We supply lighting for stages and building fronts, and need a weatherproof LED wash light (a PAR light) that mixes colours.
Crews stand it on the floor one night and hang it from a truss the next.

1. Volume and cost: 10,000 a year, with a factory cost of at most €120.
2. Light: red, green, blue, white, amber and UV, blended so that no separate coloured spots or shadows show. Beam of 15 to 25°. At least 100 W into the LEDs.
3. Supply and control: 100 to 240 V mains, at most 170 W. Mains and DMX (three-pin XLR) must link from light to light. The DMX address is set on the light itself, in the dark, without tools.
4. Weather: IP65, also with the last light's outgoing connectors unused.
5. Heat and noise: continuous full output in still air of 40 °C, with the outside at 85 °C or less. Nothing audible at 1 m, as theatres use it too.
6. Hanging: from a truss clamp with one M12 bolt, or from our brackets with two M12 bolts 88 mm apart. It must carry four times its weight on the single bolt without bending for good.
7. Safety wire: an attachment that still holds if the hanging parts or the tilt lock fail. It carries ten times the light's weight in any direction, and catches a fall of 0.2 m. The light may be scrap after such a fall.
8. Floor use and aiming: stands on a flat floor with no loose parts to carry. Tilts at least 90° each way when hung, without tools. Tightened by hand with 2 N·m, it holds at least twice the head's own unbalance.
9. Size and mass: head at most 300 mm across, whole light at most 380 mm wide to fit our cases, and at most 7 kg with its leads, so that one person can rig it.

**Design reasoning**

## What the numbers demand

At the 7 kg limit the light weighs 69 N. One M12 bolt must therefore carry 275 N, and the safety point 690 N. The head is sealed and silent, so all heat leaves through its shell, which may rise 45 K above the air. With 122 W into the LEDs I expect about 145 W from the mains, of which some 115 W becomes heat.

| Question | Chosen | Alternative | Why it loses |
|---|---|---|---|
| Cooling | Finned shell, about 0.39 m² | Smooth drum, 300 mm across and 150 mm deep | 0.28 m² at 8.4 W/m²K rises 48 K, to 88 °C; to pass, it must be 175 mm deep |
| | | Fan | Can be heard, and wears |
| Colours | Six dies under each lens | Single-colour LEDs side by side | Coloured shadows |
| Emitters | 18 at 6.8 W | 12 at 10 W | Half as much heat again at each spot |
| Support | Two nested straps that spread into legs | One 3.5 mm strap | Same strength, but needs an extra foot |
| Safety point | On the head | On a strap | Doesn't catch the head if a pivot fails |

## One pair of straps, two ways to stand

Both straps are S355 steel, 2.5 x 35 mm, with 13 mm holes at the middle and 44 mm either side. Hung on the middle bolt, each side of the base carries 138 N. The weakest section is at the middle hole, where 22 mm of width is left. 138 N x 137 mm is 18.9 N·m there, but the head keeps the arms apart, which takes off 138 x 137²/(2 x (137 + 222/3)) = 6.1 N·m. The other 12.8 N·m over the pair's 45.8 mm³ gives 280 MPa, against a yield of 355. Bolting also closes the 1 mm gap between the two bases. That bends the inner strap by 0.5 mm, which takes about 11 N a side: 11 N x 93 mm over 22.9 mm³ adds 45 MPa, 325 in all. From the load alone, a 2 mm pair would reach 440 MPa and one 2.5 mm strap 560, so both straps must always be bolted together.

Spread by 43° and 42°, they touch the floor 276 mm apart and lift the axis to 176 mm. The head's farthest point, the safety eye, sweeps a radius of 150 mm. That clears the floor by 26 mm and the inner strap's base by 69 mm.

Standing, each strap is pushed outwards with 30 N x 0.14 m = 4.2 N·m, less 0.5 from its own weight. With the knobs loosened to aim, the floor alone would have to hold the other 3.7, at a friction of 3.7/(30 x 0.176) = 0.7. Few floors give that, and the hot head could sink onto a hand. So an M3 screw in each side of the outer strap runs in a notch round the inner strap's end: it stops the legs at their full spread, yet lets them nest. At 18 mm from the axis, 3.7 N·m makes 206 N. Even if one screw takes it all, 2 mm from its thread, it sees about 310 MPa, against a yield of 450.

## Holding the aim by friction

Each knob's M8 stud passes through both straps into a boss on the head. Loosened, the studs are the axle; tightened, they clamp. A rubber washer grips between boss and strap, and a 1.5 mm spigot stops its 2 mm from being squeezed by more than a quarter.

A knob turns against a lever of 0.8 mm in its thread and 0.15 x 8.5 = 1.3 mm under its wide hub, so at 2 N·m a stud pulls 2/0.0021 = 950 N. Even if all of it bears on the spigot, at a friction of 0.15 and a mean radius of 5.2 mm, two sides hold 1.5 N·m. I estimate the centre of mass 12 mm off the axis, so a 5 kg head needs 0.59 N·m.

## Eighteen lenses in a honeycomb

At a pitch of 41 mm, 18 lenses of 36 mm reach a radius of 100 mm, inside a 207 mm window. The empty centre takes a screw. Six dies in series need up to 20.4 V, which leaves room for a constant-current stage on 24 V; a seventh would not. Each colour has three strings at 0.4 A. The six forward voltages add up to about 17 V, so the LEDs take 1.2 A x 6 x 17 V = 122 W.

White holders centre the lenses on the emitters and stand on the board, so the emitters carry no load. A sponge under the mask presses each lens down with about 3.5 N.

## Getting the heat out

The LED board lies on a 0.5 mm thermal pad on the housing's 4 mm deck. From there heat runs to the wall and its 58 fins. The power supply lies on the rear cover, which has 17 fins of its own, so the two heat sources don't share a path. The shell's rise is 115/(0.39 x 8.4) = 35 K.

## Keeping water out

Bezel and cover land metal to metal, so the screws' torque doesn't set the squeeze: 22% on the window seal's lips and 23% on the cover's O-ring. All 16 screws stand outside the seals in blind threads. Glands seal the leads, tethered caps the unused connectors, and one silicone mat both keys and display. A membrane vent evens out pressure.

## What each piece is made of

At 10,000 a year tools pay for themselves, and the cost aim rules out machining from solid.

| Piece | Material | Process | What it asks of the shape |
|---|---|---|---|
| Housing | Aluminium A380 | Die cast, milled, powder coated | Fins along the draw, slides for the pivots |
| Bezel | A380 | Die cast to size, powder coated | Cored from behind, cored screw holes |
| Rear cover | A380 | Die cast, milled, powder coated | Even wall, pads at threads |
| Straps | S355 | Progressive die, outer strap tapped, powder coated | Holes clear of the bends |
| Mask | Aluminium 5052 | Compound die, powder coated | Webs wider than the thickness |
| Knobs | PA6-GF30 | Moulded over a bolt | Cored grip and hub |
| Lenses, holders, display window | Polycarbonate | Injection moulded | Draft, hidden gates |
| Keypad, window seal | Silicone | Compression moulded | Flash off the sealing faces |
| Thermal pad, lens cushion, friction washers | Filled silicone, silicone sponge, EPDM | Steel-rule die | One thickness |
| LED board | Aluminium-core laminate | Etched, reflowed | One copper side |
| Driver and control boards | FR4 | Etched, reflowed | Wide power tracks |

Bought: emitters, toughened glass, a potted 160 W supply, terminal block, O-ring, glands, vent, M10 safety eye, LED display, leads, caps and fasteners.

## Building it from the deck outwards

1. Lay pad and LED board on the deck; fit screws and standoffs.
2. Add holders, lenses, cushion and mask.
3. Stretch the seal over the glass; screw on the bezel.
4. Screw the driver board and an earth lug behind the deck.
5. Fill the cover: keypad, display window, control board with its display, supply, terminal block, earth lug, O-ring, glands, vent, eye and leads.
6. Connect the cover while it lies beside the housing, then close it.
7. Add friction washers, inner strap, outer strap, stop screws and knobs.
8. Test earth, insulation, tightness and DMX.

## Check against the brief

| Need | Verdict |
|---|---|
| 1. Cost | Not costed. Near-size castings, a bezel without milling, stamped straps and a bought supply serve it, but quotes must show whether it keeps to €120 before tools are ordered |
| 2. Light | 122 W, with 100 asked: met by calculation. Beam about 20° by estimate, and blending: to be tested |
| 3. Supply, control | A supply for 100 to 240 V, linking, four keys and a lit display: met. About 145 W: to be measured |
| 4. IP65 | To be tested |
| 5. Heat, noise | Outside about 75 °C and full output without dimming, both by estimate: to be tested. No moving parts, but the driver's coils could sing: to be tested |
| 6. Hanging | Bolt patterns met. Strength met by calculation, 325 of 355 MPa at 7 kg and about 290 at its own 6.1 kg, with both straps nested |
| 7. Safety wire | 690 N against a rating of about 1.1 kN sideways in the plane of the ring: met by the eye itself, not yet shown for the cover and screws that hold it. Pull across that plane isn't rated: to be tested. Fall: to be tested |
| 8. Floor, aim | Standing needs no loose parts, and with the knobs loosened to aim, the stop screws hold the legs: met by calculation. The legs on a slippery floor are to be tested. Tilt met, as the head clears the base by 69 mm; only the leads limit it. Hold 2.5 times the unbalance by calculation; friction to be tested |
| 9. Size, mass | Met: 268 of 300 mm over the pivot bosses, 339 of 380 mm, about 6.1 of 7 kg |

Weak spots, of which I accept only the lenses:

- **Deck.** Its middle may reach 89 °C and the dies 110 °C. Above that a thermistor dims the lamp, so full output at 40 °C has little margin. This stays open: if the lamp dims in a test at 40 °C, the deck must be thicker than 4 mm.
- **Safety eye.** An M8 eye, rated about 700 N sideways, would leave no margin over the 690 N, so it is an M10, rated about 1.1 kN. Its collar must seat fully: the shank alone would see 690 N x 22.5 mm, about 290 MPa, and could yield. If it fails the test across its ring, a swivelling eye is needed. A 0.2 m fall may give about 3 kN; I expect the cover to yield locally and need replacing. But A380 stretches little before it cracks, so the eye's boss, its ribs and the cover's screws must be worked out for both loads before release, and made stronger if they fall short.
- **Legs.** On a slippery floor, tight knobs alone don't surely hold the straps against their 3.7 N·m. With the knobs at 2 N·m, the inner strap finds about 1.5 N·m at the spigots and at most 2.4 at the outer strap. That is too close to rely on, so the stop screws carry the legs there too. This needs a test, with the knobs tight and loose.
- **Lenses.** The stepped fronts lose some light compared with solid ones, but mould far faster.

design.py (build123d, millimetres) builds the pieces and their assembly, and ends with product, the parts list, where each made piece names the folder of its shop programs. Its other words: bodies: what moves as one, the first standing still; joins: how the copies of a body hold; joints: a tree, each at 0 in the pose drawn; after: joints that move first; holds_by: the pair that keeps a setting, or hand, or load; lifted: off the floor for this move; stops: copies that meet at the end of a range; cables: drawn only; order: each copy with the way it comes from, and how far; show: about six seconds of the product at work; comes_out: pulls right out; slack: loose by nature, but captive; limbs: a latch, tab or flap that bends as part of its piece; yearly: how many are made in a year; spec: the ratings, loads, sizes and flows of such a product. Part 1 of 2:

FILE: design.py
"""Weatherproof LED PAR light: a finned, sealed head with 18 lenses that tilts in a double yoke."""
from math import acos, atan2, cos, degrees, hypot, radians, sin, sqrt

from build123d import *


def polar(r, angle):
    return r * cos(radians(angle)), r * sin(radians(angle))


def corners(w, h, y=0):
    return [(i * w / 2, y + j * h / 2) for j in (1, -1) for i in (1, -1)]


def in_series(places):
    """Each emitter of a string that leaves the centre and comes back to it, with the angle at which its leads lie."""
    path = [(0, 0), *places, (0, 0)]
    return [(at, degrees(atan2(b[1] - a[1], b[0] - a[0]))) for a, at, b in zip(path, places, path[2:])]


# The head's pieces have x along the tilt axis, y up and z along the beam.
PITCH = {3: 0.5, 4: 0.7, 8: 1.25, 10: 1.5, 12: 1.5, 16: 1.5}
CLEAR = {3: 3.4, 4: 4.5, 8: 8.5}
THREAD_DEPTH = {3: 7.5, 4: 10, 8: 17, 10: 18}  # blind threads

# Bezel
HEAD_R, FLOOR_R, WINDOW_R = 130, 127.5, 103.5
CROWN_IN, CROWN_OUT, CROWN_FOOT = 107, 112.5, 117
BEZEL_H, FLOOR_H, APRON_HIGH, APRON_LOW, APRON_T = 14, 3.5, 12, 4.5, 3  # depths
RIBS, RIB_W, RIB_STEP, RIB_FIELD = 5, 7.4, 6.2, 16.6  # step and half field in degrees
PAD_R, PAD_W, SEAT_D, CORED_D = 133, 26, 9.5, 4.8
LUG_W, LUG_LONG, LUG_SHORT = 11.5, 133, 130.5
SCREW_R, SCREW_ANGLES = 125, [22.5 + 45 * k for k in range(8)]
COLUMNS = [polar(SCREW_R, a) for a in SCREW_ANGLES]
GLASS_D, GLASS_T, SEAL_BACK, SEAL_LIP, SEAL_SQUEEZE = 218, 4, 2, 2.5, 0.55
RECESS = GLASS_T + 2 * (SEAL_LIP - SEAL_SQUEEZE)

# Optics
LENS_D, LENS_PITCH, LENS_EDGE, WELL_D, WELL_FLOOR_D = 36, 41, 0.8, 16, 10.5
FACETS, RINGS, BEAD_PITCH, BEAD_R, BEAD_H = 30, 8, 1, 1.1, 0.11
STRING = [(1, 0), (sqrt(3), -30), (2, 0), (sqrt(3), 30), (2, 60), (1, 60)]  # a third of the honeycomb, in pitches and degrees
STRINGS = [in_series([polar(r * LENS_PITCH, a + start) for r, a in STRING]) for start in (90, 210, 330)]
LEDS = [at for string in STRINGS for at, _ in string]
MASK_HOLE_D, MASK_SCREWS = LENS_D + 0.8, [(0, 0), *corners(142, 131)]
MASK_D, MASK_T, STANDOFF_H, STANDOFF_THREAD, WASHER_T = 209, 1.5, 20, 8, 0.8
CUSHION_T, CUSHION_SQUEEZE = 2, 0.7
LENS_RIM_D, LENS_RIM_T, FLANK_LOW_R, FLANK_HIGH_R, POCKET_D = 38, 1.5, 7.5, 17.4, 9
GATE_FLAT_X = LENS_RIM_D / 2 - 0.6  # the gate's stub stands on this flat of the rim, clear of the holder
LENS_BASE, POCKET_TOP, WELL_FLOOR, WELL_TOP = 2.8, 7.5, 8.5, 9.5  # heights over the board
EMITTER_D, EMITTER_H, DOME_D, EMITTER_SPAN, EMITTER_PITCH = 9, 2.5, 6, 14, 1.3  # span and pitch of its leads
HOLDER_D, HOLDER_T, HOLDER_PLAY, RELIEF_D, RELIEF_H = 40.5, 1.8, 0.1, 17.5, 1.3
LED_BOARD_D, LED_BOARD_T, BOARD_T, THERMAL_T = 206, 2, 1.6, 0.5
LED_SCREWS = [*[polar(LENS_PITCH * 2 / sqrt(3), 60 * k) for k in range(6)],
              *corners(50, 174), *corners(176, 44)]  # each emitter has two fixings within 28 mm
BRIDGE_PITCH, RETURN_R, RETURN_ANGLE = 4.2, 15, 30  # the row of resistors and solder pads of the six colours
RETURN_PADS = [tuple(Vector(RETURN_R, (2.5 - k) * BRIDGE_PITCH).rotate(Axis.Z, RETURN_ANGLE))[:2] for k in range(6)]
LOOM_PADS = [(11, 28.5), (15, 28.5), *RETURN_PADS, (2, 10), (-2, 10)]  # two for plus, the returns, the thermistor's pair
LOOM, GROMMET_D, LOOM_SLOT = (0, 22), 10, (26, 15)  # the slot passes the loom's 16 x 11 plug

# Housing, with heights from the tilt axis
RIM_Z = 45
DECK_Z, BOSS_Z, POST_Z, REAR_Z = 18, 10, 0, -42
BODY_R, CHAMBER_R, FLANGE_R, WALL, DRAFT = 111, 105.5, 115, 4, 1.5
FINS, FIN_STEP = 29, 45 / 8  # from one pivot to the other
FIN_R, FIN_T, FIN_DRAFT, COLUMN_D, ROOT_R = 127, 4.5, 1, 11, 1
PIVOT_X, PIVOT_D = 132.5, 22
SPIGOT_D, SPIGOT_H, PIVOT_CORE = 12, 1.5, 22  # the spigot carries the friction washer and limits its squeeze
CLAMP_R, CLAMP_ANGLES, CLAMP_D, CLAMP_SEAT_R = 94, (60, 120, 240, 300), 6.2, 18  # cored for the milling fixture
CLAMPS = [polar(CLAMP_R, a) for a in CLAMP_ANGLES]
DRIVER, DRIVER_HOLES, DRIVER_Y = (132, 70), (124, 36), -43
POWER_PORT, LOOM_PORT, DRIVER_LINK = (-51, -25.5), (-32, -27), (43, -29)  # on the driver board
POWER_PITCH, LOOM_PITCH, DATA_PITCH = 5.5, 3, 2.5  # Mini-Fit, Micro-Fit and XH headers
DRIVER_SCREWS = corners(*DRIVER_HOLES, DRIVER_Y)
HOUSING_EARTH, TAG_T, TAG_L, LOCK_T = (0, 88), 1, 14, 0.5

# Rear cover, with heights from its flange; mains lies above the supply, low voltage below it
COVER_H, COVER_T, COVER_SLOPE, COVER_POST_Z, FLANGE_T, EAR_ROOT_R = 24, 3, 3, -2, 5, 8
COVER_FINS, COVER_FIN_PITCH, COVER_FIN = 17, 10, (58, 3.4, 18)  # length, root, height
SEAL_D, CORD_D, GROOVE_W, GROOVE_DEPTH = 218, 3, 3.7, 2.3
NIBS, NIB_ANGLE, NIB_GAP, GROOVE_CUTTER = 12, 2, 2.8, 2.5  # the groove pinches its O-ring here
GLANDS, VENT, PORT_RISE, PORT_T = [(-44, 79), (44, 79), (80, -14), (-80, -14)], (72, -54), 1, 6
EYE, EYE_SEAT_D, EYE_BOSS_D, EYE_POST_Z, COVER_EARTH = (0, -91), 28, 19, -0.5, (0, 97)
EYE_REACH, EYE_RIB_T = 17, 4.5  # from the eye to the pad on the skirt
SUPPLY, SUPPLY_Y = (150, 65, 38), 32  # it lies flat on the cover, which cools it
SUPPLY_FOOT, SUPPLY_HOLES, FOOT_T = (170, 48), (160, 34), 1.5
BLOCK, BLOCK_Y, BLOCK_HOLES, POLE_PITCH, CLAMP_GRID = (38, 22, 18), 78, 46, 12.5, (4, 12, 3, 2)  # terminal block
FOOT_SCREWS = corners(*SUPPLY_HOLES, SUPPLY_Y) + corners(BLOCK_HOLES, 0, BLOCK_Y)[:2]
PANEL_Y, PANEL_W, PANEL_BARS, PANE_T = -37, 63, (-21.5, -3.5, 21.5), 3.5
WEB_T, COVER_BEAD, PANE_BEAD, BEAD_SQUEEZE = 0.8, 0.8, 2.1, 0.4
DISPLAY, DISPLAY_Y = (52, 20), 9
KEYS, KEY_D, PLUNGER_D = [(15 * (k - 1.5), -12.5) for k in range(4)], 9, 4.5
SWITCH_H, SWITCH_TRAVEL, KEY_GAP = 9.5, 0.25, 0.4
CONTROL, CONTROL_HOLES = (116, 64), (80, 32)
CONTROL_LINK, DATA_PORTS = (52, -2), [(-52, 2), (-52, -14)]  # on the control board
CONTROL_SCREWS = corners(*CONTROL_HOLES, PANEL_Y)
LEAD_D, LEAD_BEND, GLAND_H, PLUG_GRIP, PLUG_L, MAINS_D, DATA_D = 8, 28, 25, 38, 55, 25, 21
CAP_FROM, CAP_T, CAP_STRETCH = 34, 1.5, 0.4

# Yokes and knobs: spread, the yokes are a floor stand; nested, one bolt takes both
YOKE_W, YOKE_DROP, YOKE_BEND, YOKE_END_D, YOKE_NECK_R = 35, 225, 24, 45, 20
YOKE_T = 2.5
BASE_HOLE_D, BASE_HOLES = 13, (-44, 0, 44)  # for the M12 bolt of a truss clamp
YOKE_SWING, AIM = 43, 20
FRICTION_T, FRICTION_BORE, NEST_GAP = 2, SPIGOT_D - 0.5, 1
KNOB_D, KNOB_H, GRIP_H, GRIP_HOLLOW_D, HUB_D = 53, 30, 14, 43, 23.5
FLUTES, FLUTE_R, FLUTE_DEPTH = 6, 24, 3
STUD_L, STUD_OUT = 40, 20
STOP_R, STOP_D, NOTCH_R, NOTCH_PLAY = 18, 3, 16, 3  # a screw in the outer yoke runs in a notch of the inner one; play in degrees

INNER_X, INNER_DROP = PIVOT_X + FRICTION_T, YOKE_DROP - YOKE_T - NEST_GAP
YOKE_X = INNER_X + YOKE_T
ROOM_R, GROOVE_R = BODY_R - WALL, (SEAL_D + CORD_D - NIB_GAP) / 2
BOARD_Z = DECK_Z + THERMAL_T + LED_BOARD_T
MASK_Z = BOARD_Z + STANDOFF_H
LENS_SEAT = STANDOFF_H - (CUSHION_T - CUSHION_SQUEEZE) - LENS_RIM_T
FLANK = [(FLANK_LOW_R + (FLANK_HIGH_R - FLANK_LOW_R) * t * (5 - t) / 4, LENS_BASE + (LENS_SEAT - LENS_BASE) * t)
         for t in (k / RINGS for k in range(RINGS + 1))]  # a parabola that rises from 49 to 63 degrees
INSIDE_Z, PORT_Z = COVER_T - COVER_H, -COVER_H - PORT_RISE
MAT_Z = INSIDE_Z + COVER_BEAD - BEAD_SQUEEZE
PANE_Z = MAT_Z + WEB_T + PANE_BEAD - BEAD_SQUEEZE
UP = (Align.CENTER, Align.CENTER, Align.MIN)
DOWN = (Align.CENTER, Align.CENTER, Align.MAX)
CUT = Mode.SUBTRACT


def turned(*points):
    """A solid of revolution about z from (r, z) points."""
    with BuildPart() as p:
        with BuildSketch(Plane.XZ):
            Polygon(*points, align=None)
        revolve(axis=Axis.Z)
    return p.part


def posts(places, d, z0, z1, draft=2):
    """Round posts of diameter d at z0 that narrow toward z1."""
    with BuildPart() as p:
        with BuildSketch(Plane.XY.offset(z0)):
            with Locations(*places):
                Circle(d / 2)
        extrude(amount=abs(z1 - z0), taper=draft)
        if z1 < z0:
            mirror(about=Plane.XY.offset(z0), mode=Mode.REPLACE)
    return p.part


def blind_thread(d):
    """A blind thread down from z = 0, drilled two pitches deeper."""
    depth, core = THREAD_DEPTH[d], round(d - PITCH[d], 1) / 2
    floor = -depth - 2 * PITCH[d]
    return turned((0, 0), (d / 2, 0), (d / 2, -depth), (core, -depth), (core, floor), (0, floor))


def front(places, z):
    return [Pos(x, y, z) for x, y in places]


def back(places, z):
    return [Pos(x, y, z) * Rot(0, 180, 0) for x, y in places]


def rearward(z):
    """A sketch plane that looks to the rear, for shapes that are the same left and right."""
    return Plane((0, 0, z), x_dir=(-1, 0, 0), z_dir=(0, 0, -1))


def sides(x):
    return [Rot(0, 90 * side, 0) * Pos(0, 0, x) for side in (1, -1)]


def make_bezel():
    with BuildPart() as gaps:  # between one group of ribs
        with BuildSketch():
            Polygon(*[polar(r, s * RIB_FIELD) for r, s in ((CROWN_OUT, -1), (145, -1), (145, 1), (CROWN_OUT, 1))], align=None)
            with PolarLocations(SCREW_R, RIBS, -RIB_STEP * (RIBS // 2), RIB_STEP * RIBS):
                Rectangle(50, RIB_W, mode=CUT)
        extrude(amount=BEZEL_H, taper=-5)
    over_apron = turned((CROWN_OUT, APRON_HIGH), (PAD_R, APRON_LOW), (PAD_R, 2 * BEZEL_H), (CROWN_OUT, 2 * BEZEL_H))
    middle, width = (CROWN_OUT + HEAD_R) / 2, HEAD_R - CROWN_OUT - 2 * APRON_T
    with BuildPart() as coring:  # under one apron and its lug
        with BuildSketch():
            SlotArc(CenterArc((0, 0), middle, 31, 28, mode=Mode.PRIVATE), width)
            SlotArc(CenterArc((0, 0), CROWN_FOOT, 19.5, 51, mode=Mode.PRIVATE), 3.5)
        extrude(amount=APRON_HIGH - APRON_T, taper=4)
        with Locations((0, 0, -APRON_T)):
            add(over_apron, mode=CUT)
        with BuildSketch(), PolarLocations(middle, 1, 45):
            SlotOverall(width - 1, LUG_W - 2 * APRON_T)
        extrude(amount=BEZEL_H - APRON_T, taper=4)
    with BuildPart() as p:
        with BuildSketch():  # sloping apron with the screw pads
            with PolarLocations(SCREW_R, len(SCREW_ANGLES), SCREW_ANGLES[0]):
                Rectangle(20, PAD_W)
            Circle(PAD_R, mode=Mode.INTERSECT)
            fillet(vertices(), 2.5)
            Circle(HEAD_R)
        extrude(amount=APRON_HIGH, taper=2)
        add(over_apron, mode=CUT)
        with PolarLocations(0, 4):
            add(gaps.part, mode=CUT)
        add(turned((0, 0), (HEAD_R - 0.6, 0), (HEAD_R - 0.8, FLOOR_H - 1), (FLOOR_R + 0.1, FLOOR_H - 1), (FLOOR_R, FLOOR_H),
                   (CROWN_FOOT, FLOOR_H), (CROWN_OUT, BEZEL_H), (0, BEZEL_H)))  # stepped floor and crown
        with BuildSketch():  # lugs
            RectangleRounded(2 * LUG_LONG, LUG_W, 2, rotation=45)
            RectangleRounded(2 * LUG_SHORT, LUG_W, 2, rotation=-45)
        extrude(amount=BEZEL_H, taper=3)
        recess_r = GLASS_D / 2 + SEAL_BACK + 1
        add(turned((0, 0), (recess_r + 0.5, 0), (recess_r, RECESS), (WINDOW_R, RECESS), (WINDOW_R + 0.2, RECESS + 1),
                   (CROWN_IN, BEZEL_H), (0, BEZEL_H)), mode=CUT)
        fillet(p.edges().group_by(Axis.Z)[-1], 0.7)
        with PolarLocations(0, 4):
            add(coring.part, mode=CUT)
        add(posts(COLUMNS, SEAT_D, FLOOR_H, BEZEL_H, -4), mode=CUT)
        add(posts(COLUMNS, CORED_D, 0, FLOOR_H, -5), mode=CUT)
    return p.part


def gear_room():
    """The hollow behind the deck, round its bosses and posts"""
    under = DECK_Z - WALL
    with BuildPart() as p:
        add(posts([(0, 0)], 2 * ROOM_R, REAR_Z, under, DRAFT))
        fillet(p.edges().group_by(Axis.Z)[-1], ROOT_R)
        for places, d, z in ((MASK_SCREWS + LED_SCREWS, 9, BOSS_Z), (DRIVER_SCREWS, 8, POST_Z), ([HOUSING_EARTH], 11, POST_Z)):
            add(posts(places, d, under, z, 3), mode=CUT)
    return p.part


def lamp_room():
    """The hollow before the deck, with the cored holes for loom and fixture"""
    with BuildPart() as p:
        add(posts([(0, 0)], 2 * CHAMBER_R, RIM_Z, DECK_Z))
        fillet(p.edges().group_by(Axis.Z)[0], ROOT_R)
        with BuildSketch(Plane.XY.offset(DECK_Z - WALL)), Locations(LOOM):
            SlotOverall(*LOOM_SLOT)
        extrude(amount=WALL, taper=-5)
        with BuildSketch(rearward(DECK_Z + ROOT_R)):  # seats that lie below the milled face
            with Locations(*[polar(CHAMBER_R, a) for a in CLAMP_ANGLES]):
                Circle(CLAMP_SEAT_R)
            Circle(LED_BOARD_D / 2 + 1.2, mode=Mode.INTERSECT)
        extrude(amount=ROOT_R + 0.5, taper=10)
        add(posts(CLAMPS, CLAMP_D, DECK_Z - WALL, DECK_Z, -5))
    return p.part


def housing_casting():
    with BuildPart() as p:
        with BuildSketch(Plane.XY.offset(REAR_Z)):  # fins and screw columns
            Circle(BODY_R)
            with PolarLocations(0, 2), PolarLocations((FIN_R + CHAMBER_R) / 2, FINS, 2 * FIN_STEP, FINS * FIN_STEP):
                SlotOverall(FIN_R - CHAMBER_R, FIN_T)
            with PolarLocations(SCREW_R, len(SCREW_ANGLES), SCREW_ANGLES[0]):
                Circle(COLUMN_D / 2)
            fillet(vertices().filter_by(lambda v: Vector(v).length < BODY_R + 1), ROOT_R)
        extrude(amount=RIM_Z - REAR_Z, taper=FIN_DRAFT)
        add(posts([(0, 0)], 2 * FLANGE_R, REAR_Z, REAR_Z + COVER_T, 3))  # a wide rim for the cover's seal
        with Locations(*sides(PIVOT_X)):
            add(turned((0, -PIVOT_CORE), (2.2, -PIVOT_CORE), (3.1, SPIGOT_H), (SPIGOT_D / 2, SPIGOT_H), (SPIGOT_D / 2, 0),
                       (PIVOT_D / 2, 0), (PIVOT_D / 2 + 0.5, ROOM_R - PIVOT_X), (0, ROOM_R - PIVOT_X)))
        add([lamp_room(), gear_room()], mode=CUT)
    return p.part


def make_housing():
    with BuildPart() as threads:
        for places, d in ((MASK_SCREWS, 4), (LED_SCREWS, 3)):
            add(posts(places, d, BOSS_Z, DECK_Z, 0))
        for d, places in ((3, back(DRIVER_SCREWS, POST_Z)), (8, sides(PIVOT_X + SPIGOT_H)),
                          (4, front(COLUMNS, RIM_Z) + back(COLUMNS, REAR_Z) + back([HOUSING_EARTH], POST_Z))):
            with Locations(*places):
                add(blind_thread(d))
    with BuildPart() as p:
        add(housing_casting())
        add(threads.part, mode=CUT)
    return p.part


def cover_room():
    with BuildPart() as p:
        add(posts([(0, 0)], 2 * ROOM_R, 0, INSIDE_Z, COVER_SLOPE))
        fillet(p.edges().group_by(Axis.Z)[0], 2)
        with BuildSketch(Plane.XY.offset(INSIDE_Z)), Locations(EYE):  # three ribs tie the safety eye's boss to a pad on the skirt
            Circle(EYE_BOSS_D / 2)
            with PolarLocations(EYE_REACH, 3, -150, 180):
                Rectangle(2 * EYE_REACH, EYE_RIB_T)
            with Locations((0, -EYE_REACH)):
                Rectangle(3 * EYE_REACH, 8)
            fillet(vertices().filter_by(lambda v: (Vector(v) - EYE).length < 1.4 * EYE_REACH), 1.5)
        extrude(amount=EYE_POST_Z - INSIDE_Z, taper=2, mode=CUT)
    return p.part


def cover_casting():
    with BuildPart() as p:
        add(posts([(0, 0)], 2 * (ROOM_R + COVER_T), 0, -COVER_H, COVER_SLOPE))
        fillet(p.edges().group_by(Axis.Z)[0], 2 + COVER_T)
        with BuildSketch(rearward(0)):  # flange and screw ears
            Circle(FLANGE_R)
            with PolarLocations(SCREW_R - 8, len(SCREW_ANGLES), SCREW_ANGLES[0]):
                SlotCenterToCenter(16, COLUMN_D)
            fillet(vertices().filter_by(lambda v: Vector(v).length < FLANGE_R + 1), EAR_ROOT_R)
        extrude(amount=FLANGE_T, taper=3)
        length, root, height = COVER_FIN
        with BuildSketch(rearward(-COVER_H)):  # fins behind the supply
            with Locations((0, SUPPLY_Y)), GridLocations(COVER_FIN_PITCH, 0, COVER_FINS, 1):
                SlotOverall(length, root, rotation=90)
        extrude(amount=height, taper=2.5)
        add(posts(FOOT_SCREWS, 9, -COVER_H, -COVER_H - 8, 3))  # these keep the threads blind
        add(cover_room(), mode=CUT)
        add(posts([*GLANDS, VENT], 24, -COVER_H, PORT_Z, 15))
        add(posts([EYE], EYE_SEAT_D, 1 - COVER_H, PORT_Z, 15))  # it starts within the wall, as it reaches the rounded edge
        add(posts([*GLANDS, VENT], 24, INSIDE_Z, PORT_Z + PORT_T, 15))
        for places, d in ((CONTROL_SCREWS, 8), ([COVER_EARTH], 11)):
            add(posts(places, d, INSIDE_Z, COVER_POST_Z))
        with BuildSketch(rearward(INSIDE_Z)):  # display and key openings
            with Locations((0, PANEL_Y + DISPLAY_Y)):
                RectangleRounded(*DISPLAY, 2)
            with Locations((0, PANEL_Y)), Locations(*KEYS):
                Circle(KEY_D / 2 + 0.5)
        extrude(amount=COVER_T, taper=-10, mode=CUT)
    return p.part


def make_rear_cover():
    with BuildPart() as p:
        add(cover_casting())
        with BuildSketch():  # seal groove, of full width between the nibs
            Circle(GROOVE_R + NIB_GAP)
            Circle(GROOVE_R, mode=CUT)
            with PolarLocations(0, NIBS):
                SlotArc(CenterArc((0, 0), GROOVE_R + GROOVE_W - GROOVE_CUTTER / 2, 0, 360 / NIBS - NIB_ANGLE, mode=Mode.PRIVATE), GROOVE_CUTTER)
        extrude(amount=-GROOVE_DEPTH, mode=CUT)
        for d, places in ((16, GLANDS), (12, [VENT])):  # M16 x 1.5 and M12 x 1.5 entries to EN 60423
            with Locations(*front(places, PORT_Z)):
                Cylinder(d / 2, PORT_T, align=UP, mode=CUT)
        for d, places in ((3, front(CONTROL_SCREWS, COVER_POST_Z) + front(FOOT_SCREWS, INSIDE_Z)),
                          (4, front([COVER_EARTH], COVER_POST_Z)), (10, back([EYE], PORT_Z))):
            with Locations(*places):
                add(blind_thread(d), mode=CUT)
        with Locations(*COLUMNS):
            Hole(CLEAR[4] / 2)
    return p.part

def make_window_seal():
    """A U-section round the edge of the glass, drawn unsqueezed"""
    lip, edge, inner, outer = WINDOW_R + 0.5, GLASS_D / 2, GLASS_T / 2, GLASS_T / 2 + SEAL_LIP
    half = [(edge, inner), (lip, inner), (lip, outer), (edge + SEAL_BACK - 1, outer), (edge + SEAL_BACK, outer - 1)]
    return turned(*half, *[(r, -z) for r, z in reversed(half)])


def lens_sheet(thickness, lens_hole_d, screw_hole_d):
    with BuildPart() as p:
        with BuildSketch():
            Circle(MASK_D / 2)
            with Locations(*LEDS):
                Circle(lens_hole_d / 2, mode=CUT)
            with Locations(*MASK_SCREWS):
                Circle(screw_hole_d / 2, mode=CUT)
        extrude(amount=thickness)
    return p.part


def make_mask():
    return lens_sheet(MASK_T, MASK_HOLE_D, CLEAR[4])


def make_lens_cushion():
    """Soft silicone sponge under the mask, which presses on each lens's rim, drawn unsqueezed"""
    return lens_sheet(CUSHION_T, LENS_D, CLEAR[8])

def make_lens():
    """A collimator for a beam of about 20 degrees; its origin lies on the board, under the emitter."""
    rim, face, reach = LENS_SEAT + LENS_RIM_T, STANDOFF_H + MASK_T, (WELL_FLOOR_D - BEAD_PITCH) / 2
    tread, riser = (LENS_D - WELL_D - 4) / 2 / RINGS, (face - WELL_TOP) / (RINGS + 1)
    honeycomb = [Vector(i, 0) * BEAD_PITCH + polar(j * BEAD_PITCH, 60) for i in range(-6, 7) for j in range(-6, 7)]
    with BuildPart() as p:
        for r, z in FLANK:  # facets
            with BuildSketch(Plane.XY.offset(z)):
                RegularPolygon(r, FACETS)
        loft(ruled=True)
        add(turned((0, LENS_SEAT), (LENS_RIM_D / 2, LENS_SEAT), (LENS_RIM_D / 2 - 0.05, rim), (LENS_D / 2, rim),
                   (LENS_D / 2 - 0.05, face - LENS_EDGE), (LENS_D / 2 - LENS_EDGE, face), (0, face)))  # the chamfer leads into the mask
        split(bisect_by=Plane((GATE_FLAT_X, 0, LENS_SEAT), z_dir=(1, 0, sin(radians(2)))), keep=Keep.BOTTOM)  # gate flat
        # the rings step down to the well, as a solid lens is too thick to mould here
        rings = [(WELL_D / 2 + k * tread + 0.1 * j, WELL_TOP + (k + j) * riser) for k in range(RINGS + 1) for j in (0, 1)]
        add(turned((0, WELL_FLOOR), (WELL_FLOOR_D / 2, WELL_FLOOR), *rings, (0, face)), mode=CUT)
        with Locations(*[at + (0, 0, WELL_FLOOR + BEAD_H - BEAD_R) for at in honeycomb if at.length < reach]):
            Sphere(BEAD_R, arc_size1=30, align=None)  # beads that blend the colours
        with BuildSketch(Plane.XZ):  # pocket with a convex roof
            with BuildLine():
                wall = Polyline((0, POCKET_TOP - 1.5), (0, LENS_BASE), (POCKET_D / 2, LENS_BASE), (POCKET_D / 2 - 0.2, POCKET_TOP))
                TangentArc(wall @ 0, wall @ 1, tangent=(1, 0))
            make_face()
        revolve(axis=Axis.Z, mode=CUT)
    return p.part


def make_lens_holder():
    """A white cup that follows the facets of the lens; its floor centres on the emitter's body, over the leads"""
    bore, relief, top, seat = EMITTER_D / 2 + HOLDER_PLAY, RELIEF_D / 2, HOLDER_D / 2, LENS_RIM_D / 2 + HOLDER_PLAY
    with BuildPart() as p:
        with BuildSketch(Plane.XZ):
            with BuildLine():
                wall = Polyline((top - 0.1, LENS_SEAT - 0.8), (top, LENS_SEAT + 0.8), (seat, LENS_SEAT + 0.8), (seat, LENS_SEAT),
                                (bore, LENS_SEAT), (bore, RELIEF_H + 0.4), (bore + 0.4, RELIEF_H), (relief, RELIEF_H), (relief + 0.1, 0),
                                (relief + HOLDER_T - 0.1, 0), (relief + HOLDER_T, LENS_BASE))
                RadiusArc(wall @ 1, wall @ 0, -60)
            make_face()
        revolve(axis=Axis.Z)
        for low, high in zip(FLANK, FLANK[1:]):
            for (r, z), gap in ((low, 0.8), (high, 0.4)):
                with BuildSketch(Plane.XY.offset(z)):
                    RegularPolygon(r + gap, FACETS)
            loft(ruled=True, mode=CUT)
    return p.part


def deck_disc(thickness):
    with BuildPart() as p:
        Cylinder(LED_BOARD_D / 2, thickness, align=UP)
        for places, d in ((MASK_SCREWS, 4), (LED_SCREWS, 3)):
            with Locations(*places):
                Hole(CLEAR[d] / 2)
    return p.part


def make_led_board():  # one copper side on an aluminium core
    with BuildPart() as p:
        add(deck_disc(LED_BOARD_T))
        with Locations(LOOM):
            Hole(GROMMET_D / 2)
    return p.part


def make_thermal_pad():
    with BuildPart() as p:
        add(deck_disc(THERMAL_T))
        with BuildSketch(), Locations(LOOM):
            SlotOverall(*LOOM_SLOT)
        extrude(amount=THERMAL_T, mode=CUT)
    return p.part


def plate(size, holes, thickness):
    with BuildPart() as p:
        with BuildSketch():
            RectangleRounded(*size, 3)
            with Locations(*corners(*holes)):
                Circle(CLEAR[3] / 2, mode=CUT)
        extrude(amount=thickness)
    return p.part


def make_driver_board():
    return plate(DRIVER, DRIVER_HOLES, BOARD_T)


def make_control_board():
    return plate(CONTROL, CONTROL_HOLES, BOARD_T)


def lattice(width, bar):
    """Bars round the display and round the keys."""
    with BuildSketch() as s:
        RectangleRounded(width + bar, 2 * PANEL_BARS[-1] + bar, 3.5 + bar / 2)
        for low, high in zip(PANEL_BARS, PANEL_BARS[1:]):
            with Locations((0, (low + high) / 2)):
                RectangleRounded(width - bar, high - low - bar, 3.5 - bar / 2, mode=CUT)
    return s.sketch


def make_keypad():
    """Four keys on a thin web, with narrow beads toward cover and pane, drawn unsqueezed"""
    with BuildPart() as p:
        with BuildSketch():
            RectangleRounded(PANEL_W + 4, 2 * PANEL_BARS[-1] + 4, 5)
            with Locations((0, DISPLAY_Y)):
                RectangleRounded(*DISPLAY, 2, mode=CUT)
        extrude(amount=WEB_T)
        for plane, root, height in ((rearward(0), 1.1, COVER_BEAD), (Plane.XY.offset(WEB_T), 2.3, PANE_BEAD)):
            with BuildSketch(plane):
                add(lattice(PANEL_W, root))
            extrude(amount=height, taper=17)
        add(posts(KEYS, KEY_D, 0, -COVER_T - 3))
        fillet(p.edges().group_by(Axis.Z)[0], 1)
        add(posts(KEYS, PLUNGER_D, WEB_T, COVER_POST_Z - SWITCH_H - KEY_GAP - MAT_Z))
    return p.part


def make_display_window():
    """A clear plate with a deep rib over each long bead; the control board presses it down by four sleeves"""
    sleeves, height = corners(*CONTROL_HOLES), COVER_POST_Z - PANE_Z
    with BuildPart() as p:
        with BuildSketch():
            RectangleRounded(CONTROL_HOLES[0] + 15, 2 * PANEL_BARS[-1] + 6, 7)
        extrude(amount=PANE_T, taper=2)
        with BuildSketch(Plane.XY.offset(PANE_T)):
            add(lattice(CONTROL_HOLES[0], 3))
        extrude(amount=height - PANE_T - 2.5, taper=1)
        add(posts(sleeves, 13, PANE_T, height, 1))
        add(posts(sleeves, 8.8, 0, height, 1), mode=CUT)
        add(posts(KEYS, PLUNGER_D + 1.5, 0, PANE_T), mode=CUT)
    return p.part


def yoke_arm(length):
    """One end of the strip, from its pivot hole down."""
    with BuildSketch() as s:
        Circle(YOKE_END_D / 2)
        Rectangle(YOKE_W, length, align=(Align.CENTER, Align.MAX))
        fillet(s.vertices().group_by(Axis.Y)[1], YOKE_NECK_R)
        Circle(CLEAR[8] / 2, mode=CUT)
    return s.sketch


def strap(inside_x, drop):
    with BuildPart() as p:
        with BuildSketch(Plane.XZ):
            RectangleRounded(2 * (inside_x + YOKE_T), 2 * drop, YOKE_BEND + YOKE_T)
            offset(amount=-YOKE_T, mode=CUT)
        extrude(amount=YOKE_END_D, both=True)
        with BuildSketch(Plane.YZ):
            add(yoke_arm(drop))
        extrude(amount=inside_x + YOKE_T, both=True, mode=Mode.INTERSECT)
        with Locations(*[(x, 0, -drop) for x in BASE_HOLES]):
            Hole(BASE_HOLE_D / 2)
    return p.part


def make_yoke():
    with BuildPart() as p:
        add(strap(YOKE_X, YOKE_DROP))
        with BuildSketch(Plane.YZ), Locations(STOP_AT):  # threads for the stop screws
            Circle(STOP_D / 2)
        extrude(amount=YOKE_X + 2 * YOKE_T, both=True, mode=CUT)
    return p.part


def make_inner_yoke():
    """Its notches meet the stop screws at full spread, and leave them some play when nested"""
    half = SPREAD / 2 + degrees(atan2(STOP_D / 2, sqrt(STOP_R ** 2 - STOP_D ** 2 / 4)))
    with BuildPart() as p:
        add(strap(INNER_X, INNER_DROP))
        with BuildSketch(Plane.YZ):
            Polygon((0, 0), polar(50, 90 - half), polar(50, 90 + half + NOTCH_PLAY), align=None)
            Circle(NOTCH_R, mode=CUT)
            fillet(vertices().filter_by(lambda v: Vector(v).length < NOTCH_R + 1), 1)
        extrude(amount=YOKE_X + YOKE_T, both=True, mode=CUT)
    return p.part


def make_stud():
    """Hexagon bolt; its head takes the knob's torque."""
    with BuildPart() as p:
        with BuildSketch():
            RegularPolygon(13 / 2, 6, major_radius=False)
        extrude(amount=5.3)
        Cylinder(4, STUD_L, align=DOWN)
    return p.part


def make_knob():
    under, head = KNOB_H - GRIP_H, STUD_L - STUD_OUT
    with BuildPart() as p:
        with BuildSketch(Plane.XY.offset(under)):
            Circle(KNOB_D / 2)
            with PolarLocations(KNOB_D / 2 - FLUTE_DEPTH + FLUTE_R, FLUTES):
                Circle(FLUTE_R, mode=CUT)
            fillet(vertices(), 3)
        extrude(amount=GRIP_H, taper=1)
        fillet(p.edges().group_by(Axis.Z)[-1], 1.5)
        add(posts([(0, 0)], GRIP_HOLLOW_D, under, KNOB_H - 3.5, 1), mode=CUT)
        add(posts([(0, 0)], HUB_D, 0, KNOB_H - 3.5, -0.6))
        add(posts([polar(7.8, 30 + 60 * k) for k in range(6)], 4.5, 0, head - 2, 1), mode=CUT)  # coring
        with Locations((0, 0, head)):
            add(make_stud(), mode=CUT)
    return p.part


def ring(outside, bore, thickness):
    return turned((bore / 2, 0), (outside / 2, 0), (outside / 2, thickness), (bore / 2, thickness))


def make_friction_washer():  # it grips its spigot, drawn unsqueezed
    return ring(PIVOT_D, FRICTION_BORE, FRICTION_T)


# Bought parts
def make_glass():
    with BuildPart() as p:
        Cylinder(GLASS_D / 2, GLASS_T)
    return p.part


def make_cover_seal():  # drawn unsqueezed
    with BuildPart() as p:
        Torus((SEAL_D + CORD_D) / 2, CORD_D / 2)
    return p.part


def make_emitter():
    """Six dies of 1 mm lie in a ring under one dome, each 1.2 from the axis and level with the top of the body"""
    with BuildPart() as p:
        Cylinder(EMITTER_D / 2, EMITTER_H, align=UP)
        with Locations((0, 0, EMITTER_H)):
            Sphere(DOME_D / 2, arc_size1=0, align=UP)
        with GridLocations(0, EMITTER_PITCH, 1, 6):
            Box(EMITTER_SPAN, 0.7, 0.8, align=UP)
    return p.part


def make_grommet():
    with BuildPart() as p:
        with Locations((0, 0, -1.5), (0, 0, LED_BOARD_T)):
            add(ring(GROMMET_D + 3, GROMMET_D - 2.5, 1.5))
        add(ring(GROMMET_D, GROMMET_D - 2.5, LED_BOARD_T))
    return p.part


def make_washer():
    return ring(9, 4.3, WASHER_T)


def make_toothed_washer():
    return ring(8, 4.3, LOCK_T)


def make_socket_screw():
    with BuildPart() as p:
        add(turned((0, -12), (2, -12), (2, 0), (3.5, 0), (3.5, 3.6), (3.1, 4), (0, 4)))
        with BuildSketch(Plane.XY.offset(4)):
            RegularPolygon(1.5, 6, major_radius=False)
        extrude(amount=-2.2, mode=CUT)
    return p.part


def pan_screw(d, length, head_d, head_h):
    with BuildPart() as p:
        Cylinder(head_d / 2, head_h, align=UP)
        fillet(p.edges().sort_by(Axis.Z)[-1], 0.6 * head_h)
        Cylinder(d / 2, length, align=DOWN)
        with Locations((0, 0, head_h)), PolarLocations(0, 2, 0, 180):
            Box(d, d / 5, 1.5, align=DOWN, mode=CUT)
    return p.part


def make_mask_screw():
    return pan_screw(4, 8, 7, 2.6)


def make_earth_screw():
    return pan_screw(4, 10, 8, 3.1)


def make_board_screw():
    return pan_screw(3, 8, 5.6, 2.4)


def make_stop_screw():
    return pan_screw(STOP_D, 8, 5.6, 2.4)


def make_display():  # four lit digits
    with BuildPart() as p:
        Box(50.3, 19, 8, align=UP)
    return p.part


def make_standoff():
    with BuildPart() as p:
        with BuildSketch():
            RegularPolygon(3.5, 6, major_radius=False)
        extrude(amount=STANDOFF_H)
        Cylinder(2, STANDOFF_THREAD, align=DOWN)
        with Locations((0, 0, STANDOFF_H)):
            Hole(2, STANDOFF_THREAD)
    return p.part


def make_earth_lug():
    with BuildPart() as p:
        add(ring(8, 4.3, TAG_T))
        with Locations((0, -6, 0)):
            Box(4, 6, TAG_T, align=UP)
        with Locations((0, 3 - TAG_L, TAG_T)):
            Cylinder(2, 6, rotation=(90, 0, 0))
    return p.part


def make_power_supply():
    with BuildPart() as p:
        add(plate(SUPPLY_FOOT, SUPPLY_HOLES, FOOT_T))
        Box(*SUPPLY, align=UP)
    return p.part


def make_terminal_block():  # live, earth and neutral, with a spring clamp for each core
    with BuildPart() as p:
        add(plate((BLOCK_HOLES + 8, BLOCK[1]), (BLOCK_HOLES, 0), FOOT_T))
        Box(*BLOCK, align=UP)
        with Locations((0, 0, BLOCK[2])), GridLocations(POLE_PITCH, 0, 3, 1), GridLocations(*CLAMP_GRID):
            Hole(1.5, 8)
    return p.part


def make_gland():
    with BuildPart() as p:
        add(turned((0, -8), (8, -8), (8, 0), (7.6, 0), (7.6, 5.5), (10.6, 5.5), (10.6, 19), (7.6, GLAND_H), (0, GLAND_H)))
        with BuildSketch():
            RegularPolygon(19 / 2, 6, major_radius=False)
        extrude(amount=3.5)
        Hole(LEAD_D / 2)
    return p.part


def make_vent():
    with BuildPart() as p:
        add(turned((0, -8), (6, -8), (6, 0), (8, 0), (8, 6), (6, 7.5), (0, 7.5)))
        with BuildSketch():
            RegularPolygon(17 / 2, 6, major_radius=False)
        extrude(amount=4)
    return p.part


def make_safety_eye():
    with BuildPart() as p:
        add(turned((0, -17), (5, -17), (5, 0), (12.5, 0), (12.5, 3), (6, 7.5), (0, 7.5)))
        with Locations((0, 0, 22.6)):
            Torus(17.5, 5, rotation=(90, 0, 0))
    return p.part


def plug(d, nose_d, pin_d, pin_circle, male):
    """A three-pole cable connector; its lead enters at z = 0."""
    with BuildPart() as p:
        add(turned((0, PLUG_GRIP), (LEAD_D / 2, PLUG_GRIP), (LEAD_D / 2, 0), (5, 0), (7, 14),
                   (d / 2, 18), (d / 2, 42), (nose_d / 2, 42), (nose_d / 2, PLUG_L), (0, PLUG_L)))
        with Locations((0, 0, PLUG_L - 11)):
            if male:
                Cylinder(nose_d / 2 - 1.5, 11, align=UP, mode=CUT)
            with PolarLocations(pin_circle / 2, 3, 0, 270):
                Cylinder(pin_d / 2, 9 if male else 11, align=UP, mode=Mode.ADD if male else CUT)
    return p.part


def make_mains_plug():
    return plug(MAINS_D, 22, 2.5, 10, True)


def make_mains_socket():
    return plug(MAINS_D, 19, 2.5, 10, False)


def make_data_plug():  # three-pin XLR
    return plug(DATA_D, 19, 2.4, 8, True)


def make_data_socket():  # three-pin XLR
    return plug(DATA_D, 15.8, 2.4, 8, False)


def cap(d):
    """A rubber cup that is pushed over an unused connector, drawn unstretched"""
    bore, outside = d / 2 - CAP_STRETCH, d / 2 - CAP_STRETCH + CAP_T
    return turned((0, PLUG_L), (bore, PLUG_L), (bore, CAP_FROM + 1), (bore + 0.5, CAP_FROM), (outside, CAP_FROM),
                  (outside, PLUG_L), (bore, PLUG_L + CAP_T), (0, PLUG_L + CAP_T))


def make_mains_cap():
    return cap(MAINS_D)


def make_data_cap():
    return cap(DATA_D)


PIVOT_H = YOKE_DROP * cos(radians(YOKE_SWING)) + YOKE_W / 2 * sin(radians(YOKE_SWING))
INNER_SWING = degrees(acos(PIVOT_H / hypot(INNER_DROP, YOKE_W / 2)) + atan2(YOKE_W / 2, INNER_DROP))  # both stand on the floor
SPREAD = YOKE_SWING + INNER_SWING
STOP_AT = polar(STOP_R, 90 + SPREAD / 2)  # y and z in the outer yoke
STOPS = [Pos(0, 0, PIVOT_H) * Rot(-YOKE_SWING, 0, 0) * Pos(0, *STOP_AT) * place for place in sides(YOKE_X + YOKE_T)]
HEAD = Pos(0, 0, PIVOT_H) * Rot(90 - AIM, 0, 0)
COVER = HEAD * Pos(0, 0, REAR_Z)
DRIVER_AT = HEAD * Pos(0, DRIVER_Y, POST_Z) * Rot(180, 0, 0)
CONTROL_AT = COVER * Pos(0, PANEL_Y, COVER_POST_Z + BOARD_T) * Rot(0, 180, 0)
PLUGS = [COVER * Pos(x, y - LEAD_BEND, PORT_Z - GLAND_H) * Rot(90 + AIM, 0, 0) * Pos(0, -LEAD_BEND, 0) for x, y in GLANDS]
EARTHS = [HEAD * Pos(*HOUSING_EARTH, POST_Z) * Rot(0, 180, 0), COVER * Pos(*COVER_EARTH, COVER_POST_Z) * Rot(0, 0, 90)]
KNOBS = [HEAD * place * Rot(0, 0, turn) for place, turn in zip(sides(YOKE_X + YOKE_T), (0, 22))]

if __name__ == "__main__":
    lens, holder, knob, stud, friction = make_lens(), make_lens_holder(), make_knob(), make_stud(), make_friction_washer()
    socket_screw, mask_screw, earth_screw, board_screw = make_socket_screw(), make_mask_screw(), make_earth_screw(), make_board_screw()
    standoff, washer, toothed_washer, lug, gland = make_standoff(), make_washer(), make_toothed_washer(), make_earth_lug(), make_gland()
    emitter, mains_cap, data_cap, stop_screw = make_emitter(), make_mains_cap(), make_data_cap(), make_stop_screw()
    assembly = Compound(children=[
        Pos(0, 0, PIVOT_H) * Rot(-YOKE_SWING, 0, 0) * make_yoke(),  # Yoke-1
        Pos(0, 0, PIVOT_H) * Rot(INNER_SWING, 0, 0) * make_inner_yoke(),  # Inner yoke-1
        *[place * stop_screw for place in STOPS],  # Stop screw
        *[HEAD * place * friction for place in sides(PIVOT_X)],  # Friction washer
        *[place * knob for place in KNOBS],  # Knob
        *[place * Pos(0, 0, STUD_L - STUD_OUT) * stud for place in KNOBS],  # Stud
        HEAD * make_housing(),  # Housing-1
        HEAD * Pos(0, 0, DECK_Z) * make_thermal_pad(),  # Thermal pad-1
        HEAD * Pos(0, 0, DECK_Z + THERMAL_T) * make_led_board(),  # LED board-1
        *[HEAD * Pos(*at, BOARD_Z) * Rot(0, 0, turn) * emitter for string in STRINGS for at, turn in string],  # Emitter
        HEAD * Pos(*LOOM, DECK_Z + THERMAL_T) * make_grommet(),  # Grommet-1
        *[HEAD * place * board_screw for place in front(LED_SCREWS, BOARD_Z)],  # Board screw
        *[HEAD * place * standoff for place in front(MASK_SCREWS, BOARD_Z)],  # Standoff
        *[HEAD * place * holder for place in front(LEDS, BOARD_Z)],  # Lens holder
        *[HEAD * place * lens for place in front(LEDS, BOARD_Z)],  # Lens
        HEAD * Pos(0, 0, MASK_Z - CUSHION_T) * make_lens_cushion(),  # Lens cushion-1
        HEAD * Pos(0, 0, MASK_Z) * make_mask(),  # Mask-1
        *[HEAD * place * washer for place in front(MASK_SCREWS, MASK_Z + MASK_T)],  # Washer
        *[HEAD * place * mask_screw for place in front(MASK_SCREWS, MASK_Z + MASK_T + WASHER_T)],  # Mask screw
        HEAD * Pos(0, 0, RIM_Z + RECESS / 2) * make_glass(),  # Glass-1
        HEAD * Pos(0, 0, RIM_Z + RECESS / 2) * make_window_seal(),  # Window seal-1
        HEAD * Pos(0, 0, RIM_Z) * make_bezel(),  # Bezel-1
        *[HEAD * place * socket_screw for place in front(COLUMNS, RIM_Z + FLOOR_H)],  # Socket screw
        DRIVER_AT * make_driver_board(),  # Driver board-1
        *[HEAD * place * board_screw for place in back(DRIVER_SCREWS, POST_Z - BOARD_T)],  # Board screw
        *[place * Pos(0, 0, z) * toothed_washer for place in EARTHS for z in (0, LOCK_T + TAG_T)],  # Toothed washer
        *[place * Pos(0, 0, LOCK_T) * lug for place in EARTHS],  # Earth lug
        *[place * Pos(0, 0, TAG_T + 2 * LOCK_T) * earth_screw for place in EARTHS],  # Earth screw
        COVER * make_rear_cover(),  # Rear cover-1
        COVER * Pos(0, 0, -GROOVE_DEPTH / 2) * make_cover_seal(),  # Cover seal-1
        *[COVER * place * socket_screw for place in back(COLUMNS, -FLANGE_T)],  # Socket screw
        COVER * Pos(0, PANEL_Y, MAT_Z) * make_keypad(),  # Keypad-1

        COVER * Pos(0, PANEL_Y, PANE_Z) * make_display_window(),  # Display window-1
        CONTROL_AT * make_control_board(),  # Control board-1
        CONTROL_AT * Pos(0, DISPLAY_Y, BOARD_T) * make_display(),  # Display-1
        *[COVER * place * board_screw for place in front(CONTROL_SCREWS, COVER_POST_Z + BOARD_T)],  # Board screw
        COVER * Pos(0, SUPPLY_Y, INSIDE_Z) * make_power_supply(),  # Power supply-1
        COVER * Pos(0, BLOCK_Y, INSIDE_Z) * make_terminal_block(),  # Terminal block-1
        *[COVER * place * board_screw for place in front(FOOT_SCREWS, INSIDE_Z + FOOT_T)],  # Board screw
        *[COVER * place * gland for place in back(GLANDS, PORT_Z)],  # Gland
        COVER * Pos(*VENT, PORT_Z) * Rot(0, 180, 0) * make_vent(),  # Vent-1
        COVER * Pos(*EYE, PORT_Z) * Rot(0, 180, 90) * make_safety_eye(),  # Safety eye-1
        PLUGS[0] * make_mains_plug(),  # Mains plug-1
        PLUGS[1] * make_mains_socket(),  # Mains socket-1
        PLUGS[2] * make_data_plug(),  # Data plug-1
        PLUGS[3] * make_data_socket(),  # Data socket-1
        *[place * mains_cap for place in PLUGS[:2]],  # Mains cap
        *[place * data_cap for place in PLUGS[2:]],  # Data cap
    ])


def copies(name, last, first=1):
    return [f"{name}-{k}" for k in range(first, last + 1)]


def made(name, material, finish):
    return {name: {"folder": name.lower().replace(" ", "_"), "material": material, "finish": finish}}


def thread(d, z0, z1, male=True):
    return {"male": male, "d": d, "pitch": PITCH[d], "from": [0, 0, z0], "to": [0, 0, z1]}


def steps(way, *puts):
    return [{"put": [put] if isinstance(put, str) else put, "from": way, "travel": 50} for put in puts]


def in_head(*point, frame=HEAD):
    return list((frame * Pos(*point)).position)


def wire(d, colour, *stops, start="head"):
    """A cable through (point, direction) pairs; the first two lie in the body where it starts."""
    return {"d": d, "finish": f"{colour} rubber", "through": [[start if k < 2 else "head", *stop] for k, stop in enumerate(stops)]}

def wiring():  # silicone-insulated
    left, right, plumb, up, down = [-1, 0, 0], [1, 0, 0], [0, 0, 1], [0, *polar(1, 90 - AIM)], [0, *polar(1, -90 - AIM)]
    on_floor = lambda x, y, z: in_head(x, y, INSIDE_Z + z, frame=COVER)
    on_driver, on_control = (lambda *at: in_head(*at, frame=DRIVER_AT)), (lambda *at: in_head(*at, frame=CONTROL_AT))
    housing_lug, cover_lug = [in_head(0, -TAG_L, LOCK_T + TAG_T, frame=place) for place in EARTHS]
    ends, wires = [on_floor(x, y, 8) for x, y in GLANDS], []

    def core(pole, clamp, *stops):
        """A mains core to its own clamp; earth cores have a tall loop, so that they come taut last."""
        x, y, z = GridLocations(*CLAMP_GRID).locations[clamp].position + (pole * POLE_PITCH, BLOCK_Y, BLOCK[2])
        over = on_floor(x, y, z + (10 if pole else 35))
        wires.append(wire(2.5, ("green-yellow", "blue", "brown")[pole], *stops, (over, AFT), (on_floor(x, y, z - 8), AFT)))

    for name, place, (x, y), end, d in zip(PIGTAILS, PLUGS, GLANDS, ends, (MAINS_D, MAINS_D, DATA_D, DATA_D)):
        on_plug = lambda r, z: in_head(r, 0, z, frame=place)
        wires.append(wire(LEAD_D, "black", (on_plug(0, PLUG_GRIP), plumb), (on_plug(0, 0), plumb),
                          (in_head(x, y, PORT_Z - GLAND_H, frame=COVER), FORE), (end, FORE), start=name))
        wires.append({"d": 2, "finish": "black rubber", "through": [  # the cap's tether
            [name, on_plug(d / 2 + 1, PLUG_L - 4), right], [name, on_plug(d + 5, 30), plumb], [name, on_plug(6, 7), left]]})
    for pole in (-1, 0, 1):
        core(pole, 0, (ends[0], FORE))
        core(pole, 5, (ends[1], FORE))
        core(pole, 4, (on_floor(SUPPLY[0] / 2, SUPPLY_Y - 3 * pole, 20), right), (on_floor(84 + 3 * pole, 52, 28), up),
             (on_floor(66, 71 + 3 * pole, 34), left))
    core(0, 3, (cover_lug, right))
    # bond, 24 V and link are long enough for the cover to lie beside the housing; the last two unplug at the driver
    core(0, 2, (housing_lug, down), (in_head(-60, 60, 3), left), (in_head(-85, 25, 3), down), (in_head(-45, 15, 3), up),
         (in_head(0, 42, 3), right), (in_head(65, 15, 3), right), (in_head(70, 55, -2), up))
    for colour, k in (("red", 0.5), ("black", -0.5)):
        pin = POWER_PORT[0] + k * POWER_PITCH, POWER_PORT[1]
        wires.append(wire(2.5, colour, (on_floor(-SUPPLY[0] / 2, SUPPLY_Y, 20 + 3 * k), left), (in_head(-88 + 3 * k, 36, -24), FORE),
                          (in_head(-50, 52, -10 - 3 * k), right), (in_head(55, 30, -10 - 3 * k), down), (in_head(-25, 8, -20 - 3 * k), left),
                          (on_driver(*pin, 24), FORE), (on_driver(*pin, BOARD_T), FORE)))
    wires.append(wire(4, "grey", (on_driver(*DRIVER_LINK, BOARD_T), AFT), (in_head(82, -35, -24), down), (in_head(0, -92, -24), left),
                      (in_head(-88, -25, -20), up), (on_control(*CONTROL_LINK, 0), AFT)))
    for k, colour in enumerate(("yellow", "yellow", "red", "green", "blue", "white", "orange", "violet", "grey", "black")):  # LED loom
        pin = LOOM_PORT[0] + (k // 2 - 2) * LOOM_PITCH, LOOM_PORT[1] + (0.5 - k % 2) * LOOM_PITCH
        x, y, _ = Vector(LOOM) + polar(2.6, 36 * k)
        wires.append(wire(1.6, colour, (in_head(*LOOM_PADS[k], BOARD_Z), FORE), (in_head(x, y, BOARD_Z + 3), AFT), (in_head(x, y, BOSS_Z), AFT),
                          (on_driver(*pin, 16), FORE), (on_driver(*pin, BOARD_T), FORE)))
    for end, (x, y), side in zip(ends[2:], DATA_PORTS, (left, right)):  # screen, minus and plus of both data leads
        for k, colour in enumerate(("grey", "black", "red"), -1):
            plug_top, pin = [on_control(x, y + k * DATA_PITCH, z) for z in (-10, 0)]
            over = in_head((end[0] + pin[0]) / 2, PANEL_Y + 12 + 2 * k, -26)
            wires.append(wire(1.5, colour, (end, FORE), (list(Vector(end) + Vector(FORE) * 18), FORE), (over, side), (plug_top, AFT), (pin, AFT)))
    return wires


BLACK, FORE, AFT = "#26282b paint", [0, *polar(1, 180 - AIM)], [0, *polar(1, -AIM)]
IN_HEAD = {"Housing": 1, "Friction washer": 2, "Thermal pad": 1, "LED board": 1, "Emitter": 18, "Grommet": 1, "Board screw": 28,
           "Standoff": 5, "Lens holder": 18, "Lens": 18, "Lens cushion": 1, "Mask": 1, "Washer": 5, "Mask screw": 5, "Glass": 1,
           "Window seal": 1, "Bezel": 1, "Socket screw": 16, "Power supply": 1, "Terminal block": 1, "Driver board": 1, "Earth lug": 2,
           "Earth screw": 2, "Toothed washer": 4, "Rear cover": 1, "Cover seal": 1, "Keypad": 1, "Display window": 1,
           "Control board": 1, "Display": 1, "Gland": 4, "Vent": 1, "Safety eye": 1}
PIGTAILS = {f"{kind} {end}".lower(): [f"{kind} {end}-1", f"{kind} cap-{k}"]
            for kind in ("Mains", "Data") for k, end in enumerate(("plug", "socket"), 1)}
LOOSE, TIGHT = {"right knob": 180, "left knob": 180}, {"right knob": 0, "left knob": 0}
product = {
    "name": "Weatherproof 18-LED PAR stage light",
    "yearly": 10000,
    "pieces": {
        **made("Housing", "aluminium A380", BLACK),
        **made("Bezel", "aluminium A380", BLACK),
        **made("Rear cover", "aluminium A380", BLACK),
        **made("Yoke", "structural steel S355", BLACK),
        **made("Inner yoke", "structural steel S355", BLACK),
        **made("Mask", "aluminium 5052-H32", BLACK),
        **made("Knob", "PA6-GF30", "black plastic"),
        **made("Lens", "PC", "clear"),
        **made("Lens holder", "PC", "white plastic"),
        **made("Display window", "PC V0", "clear"),
        **made("Keypad", "silicone", "grey rubber"),
        **made("Window seal", "silicone", "black rubber"),
        **made("Lens cushion", "foam", "black rubber"),  # silicone sponge, 30 kPa at a third of squeeze
        **made("Thermal pad", "silicone", "grey rubber"),  # a ceramic-filled grade of 3 W/mK
        **made("Friction washer", "rubber EPDM", "black rubber"),
        **made("LED board", "aluminium-core laminate", "white plastic"),
        **made("Driver board", "FR4", "green plastic"),
        **made("Control board", "FR4", "green plastic"),
        "Stud": {"bought": f"ISO4017 M8x{STUD_L}", "finish": "stainless steel"},
        "Socket screw": {"bought": "ISO4762 M4x12", "finish": "stainless steel"},
        "Board screw": {"bought": "ISO7045 M3x8"},
        "Earth screw": {"bought": "ISO7045 M4x10"},
        "Stop screw": {"bought": "ISO7045 M3x8", "finish": "stainless steel"},  # A2-70
        "Washer": {"bought": "ISO7089 M4", "finish": "stainless steel"},
        "Mask screw": {"bought": "cross pan head screw JIS B1111 M4x8", "material": "steel", "finish": "blackened steel",
                       "threads": [thread(4, 0, -8)]},
        "Standoff": {"bought": "hexagon standoff M4x20, male-female", "material": "brass", "finish": "brass",
                     "threads": [thread(4, 0, -STANDOFF_THREAD), thread(4, STANDOFF_H, STANDOFF_H - STANDOFF_THREAD, False)]},
        "Glass": {"bought": f"toughened glass disc {GLASS_D} x {GLASS_T}", "material": "glass", "finish": "clear"},
        "Cover seal": {"bought": f"ORING {SEAL_D}x{CORD_D}", "material": "silicone", "finish": "black rubber"},
        "Emitter": {"bought": "power LED 12 W, RGBWA+UV, six clustered dies of 700 mA, 12 leads, insulated slug, for reflow",
                    "finish": "white plastic", "grams": 1},
        "Display": {"bought": "four-digit LED display 50.3 x 19 x 8, digits of 14 mm", "finish": "black plastic", "grams": 9},
        "Grommet": {"bought": f"cable grommet for a hole of {GROMMET_D}", "material": "silicone", "finish": "black rubber"},
        "Power supply": {"bought": "potted power supply 100-240 V AC to 24 V 160 W, full load to 90 C on its case, "
                                   "internally fused, with thermal cut-out", "finish": "aluminium", "grams": 680},
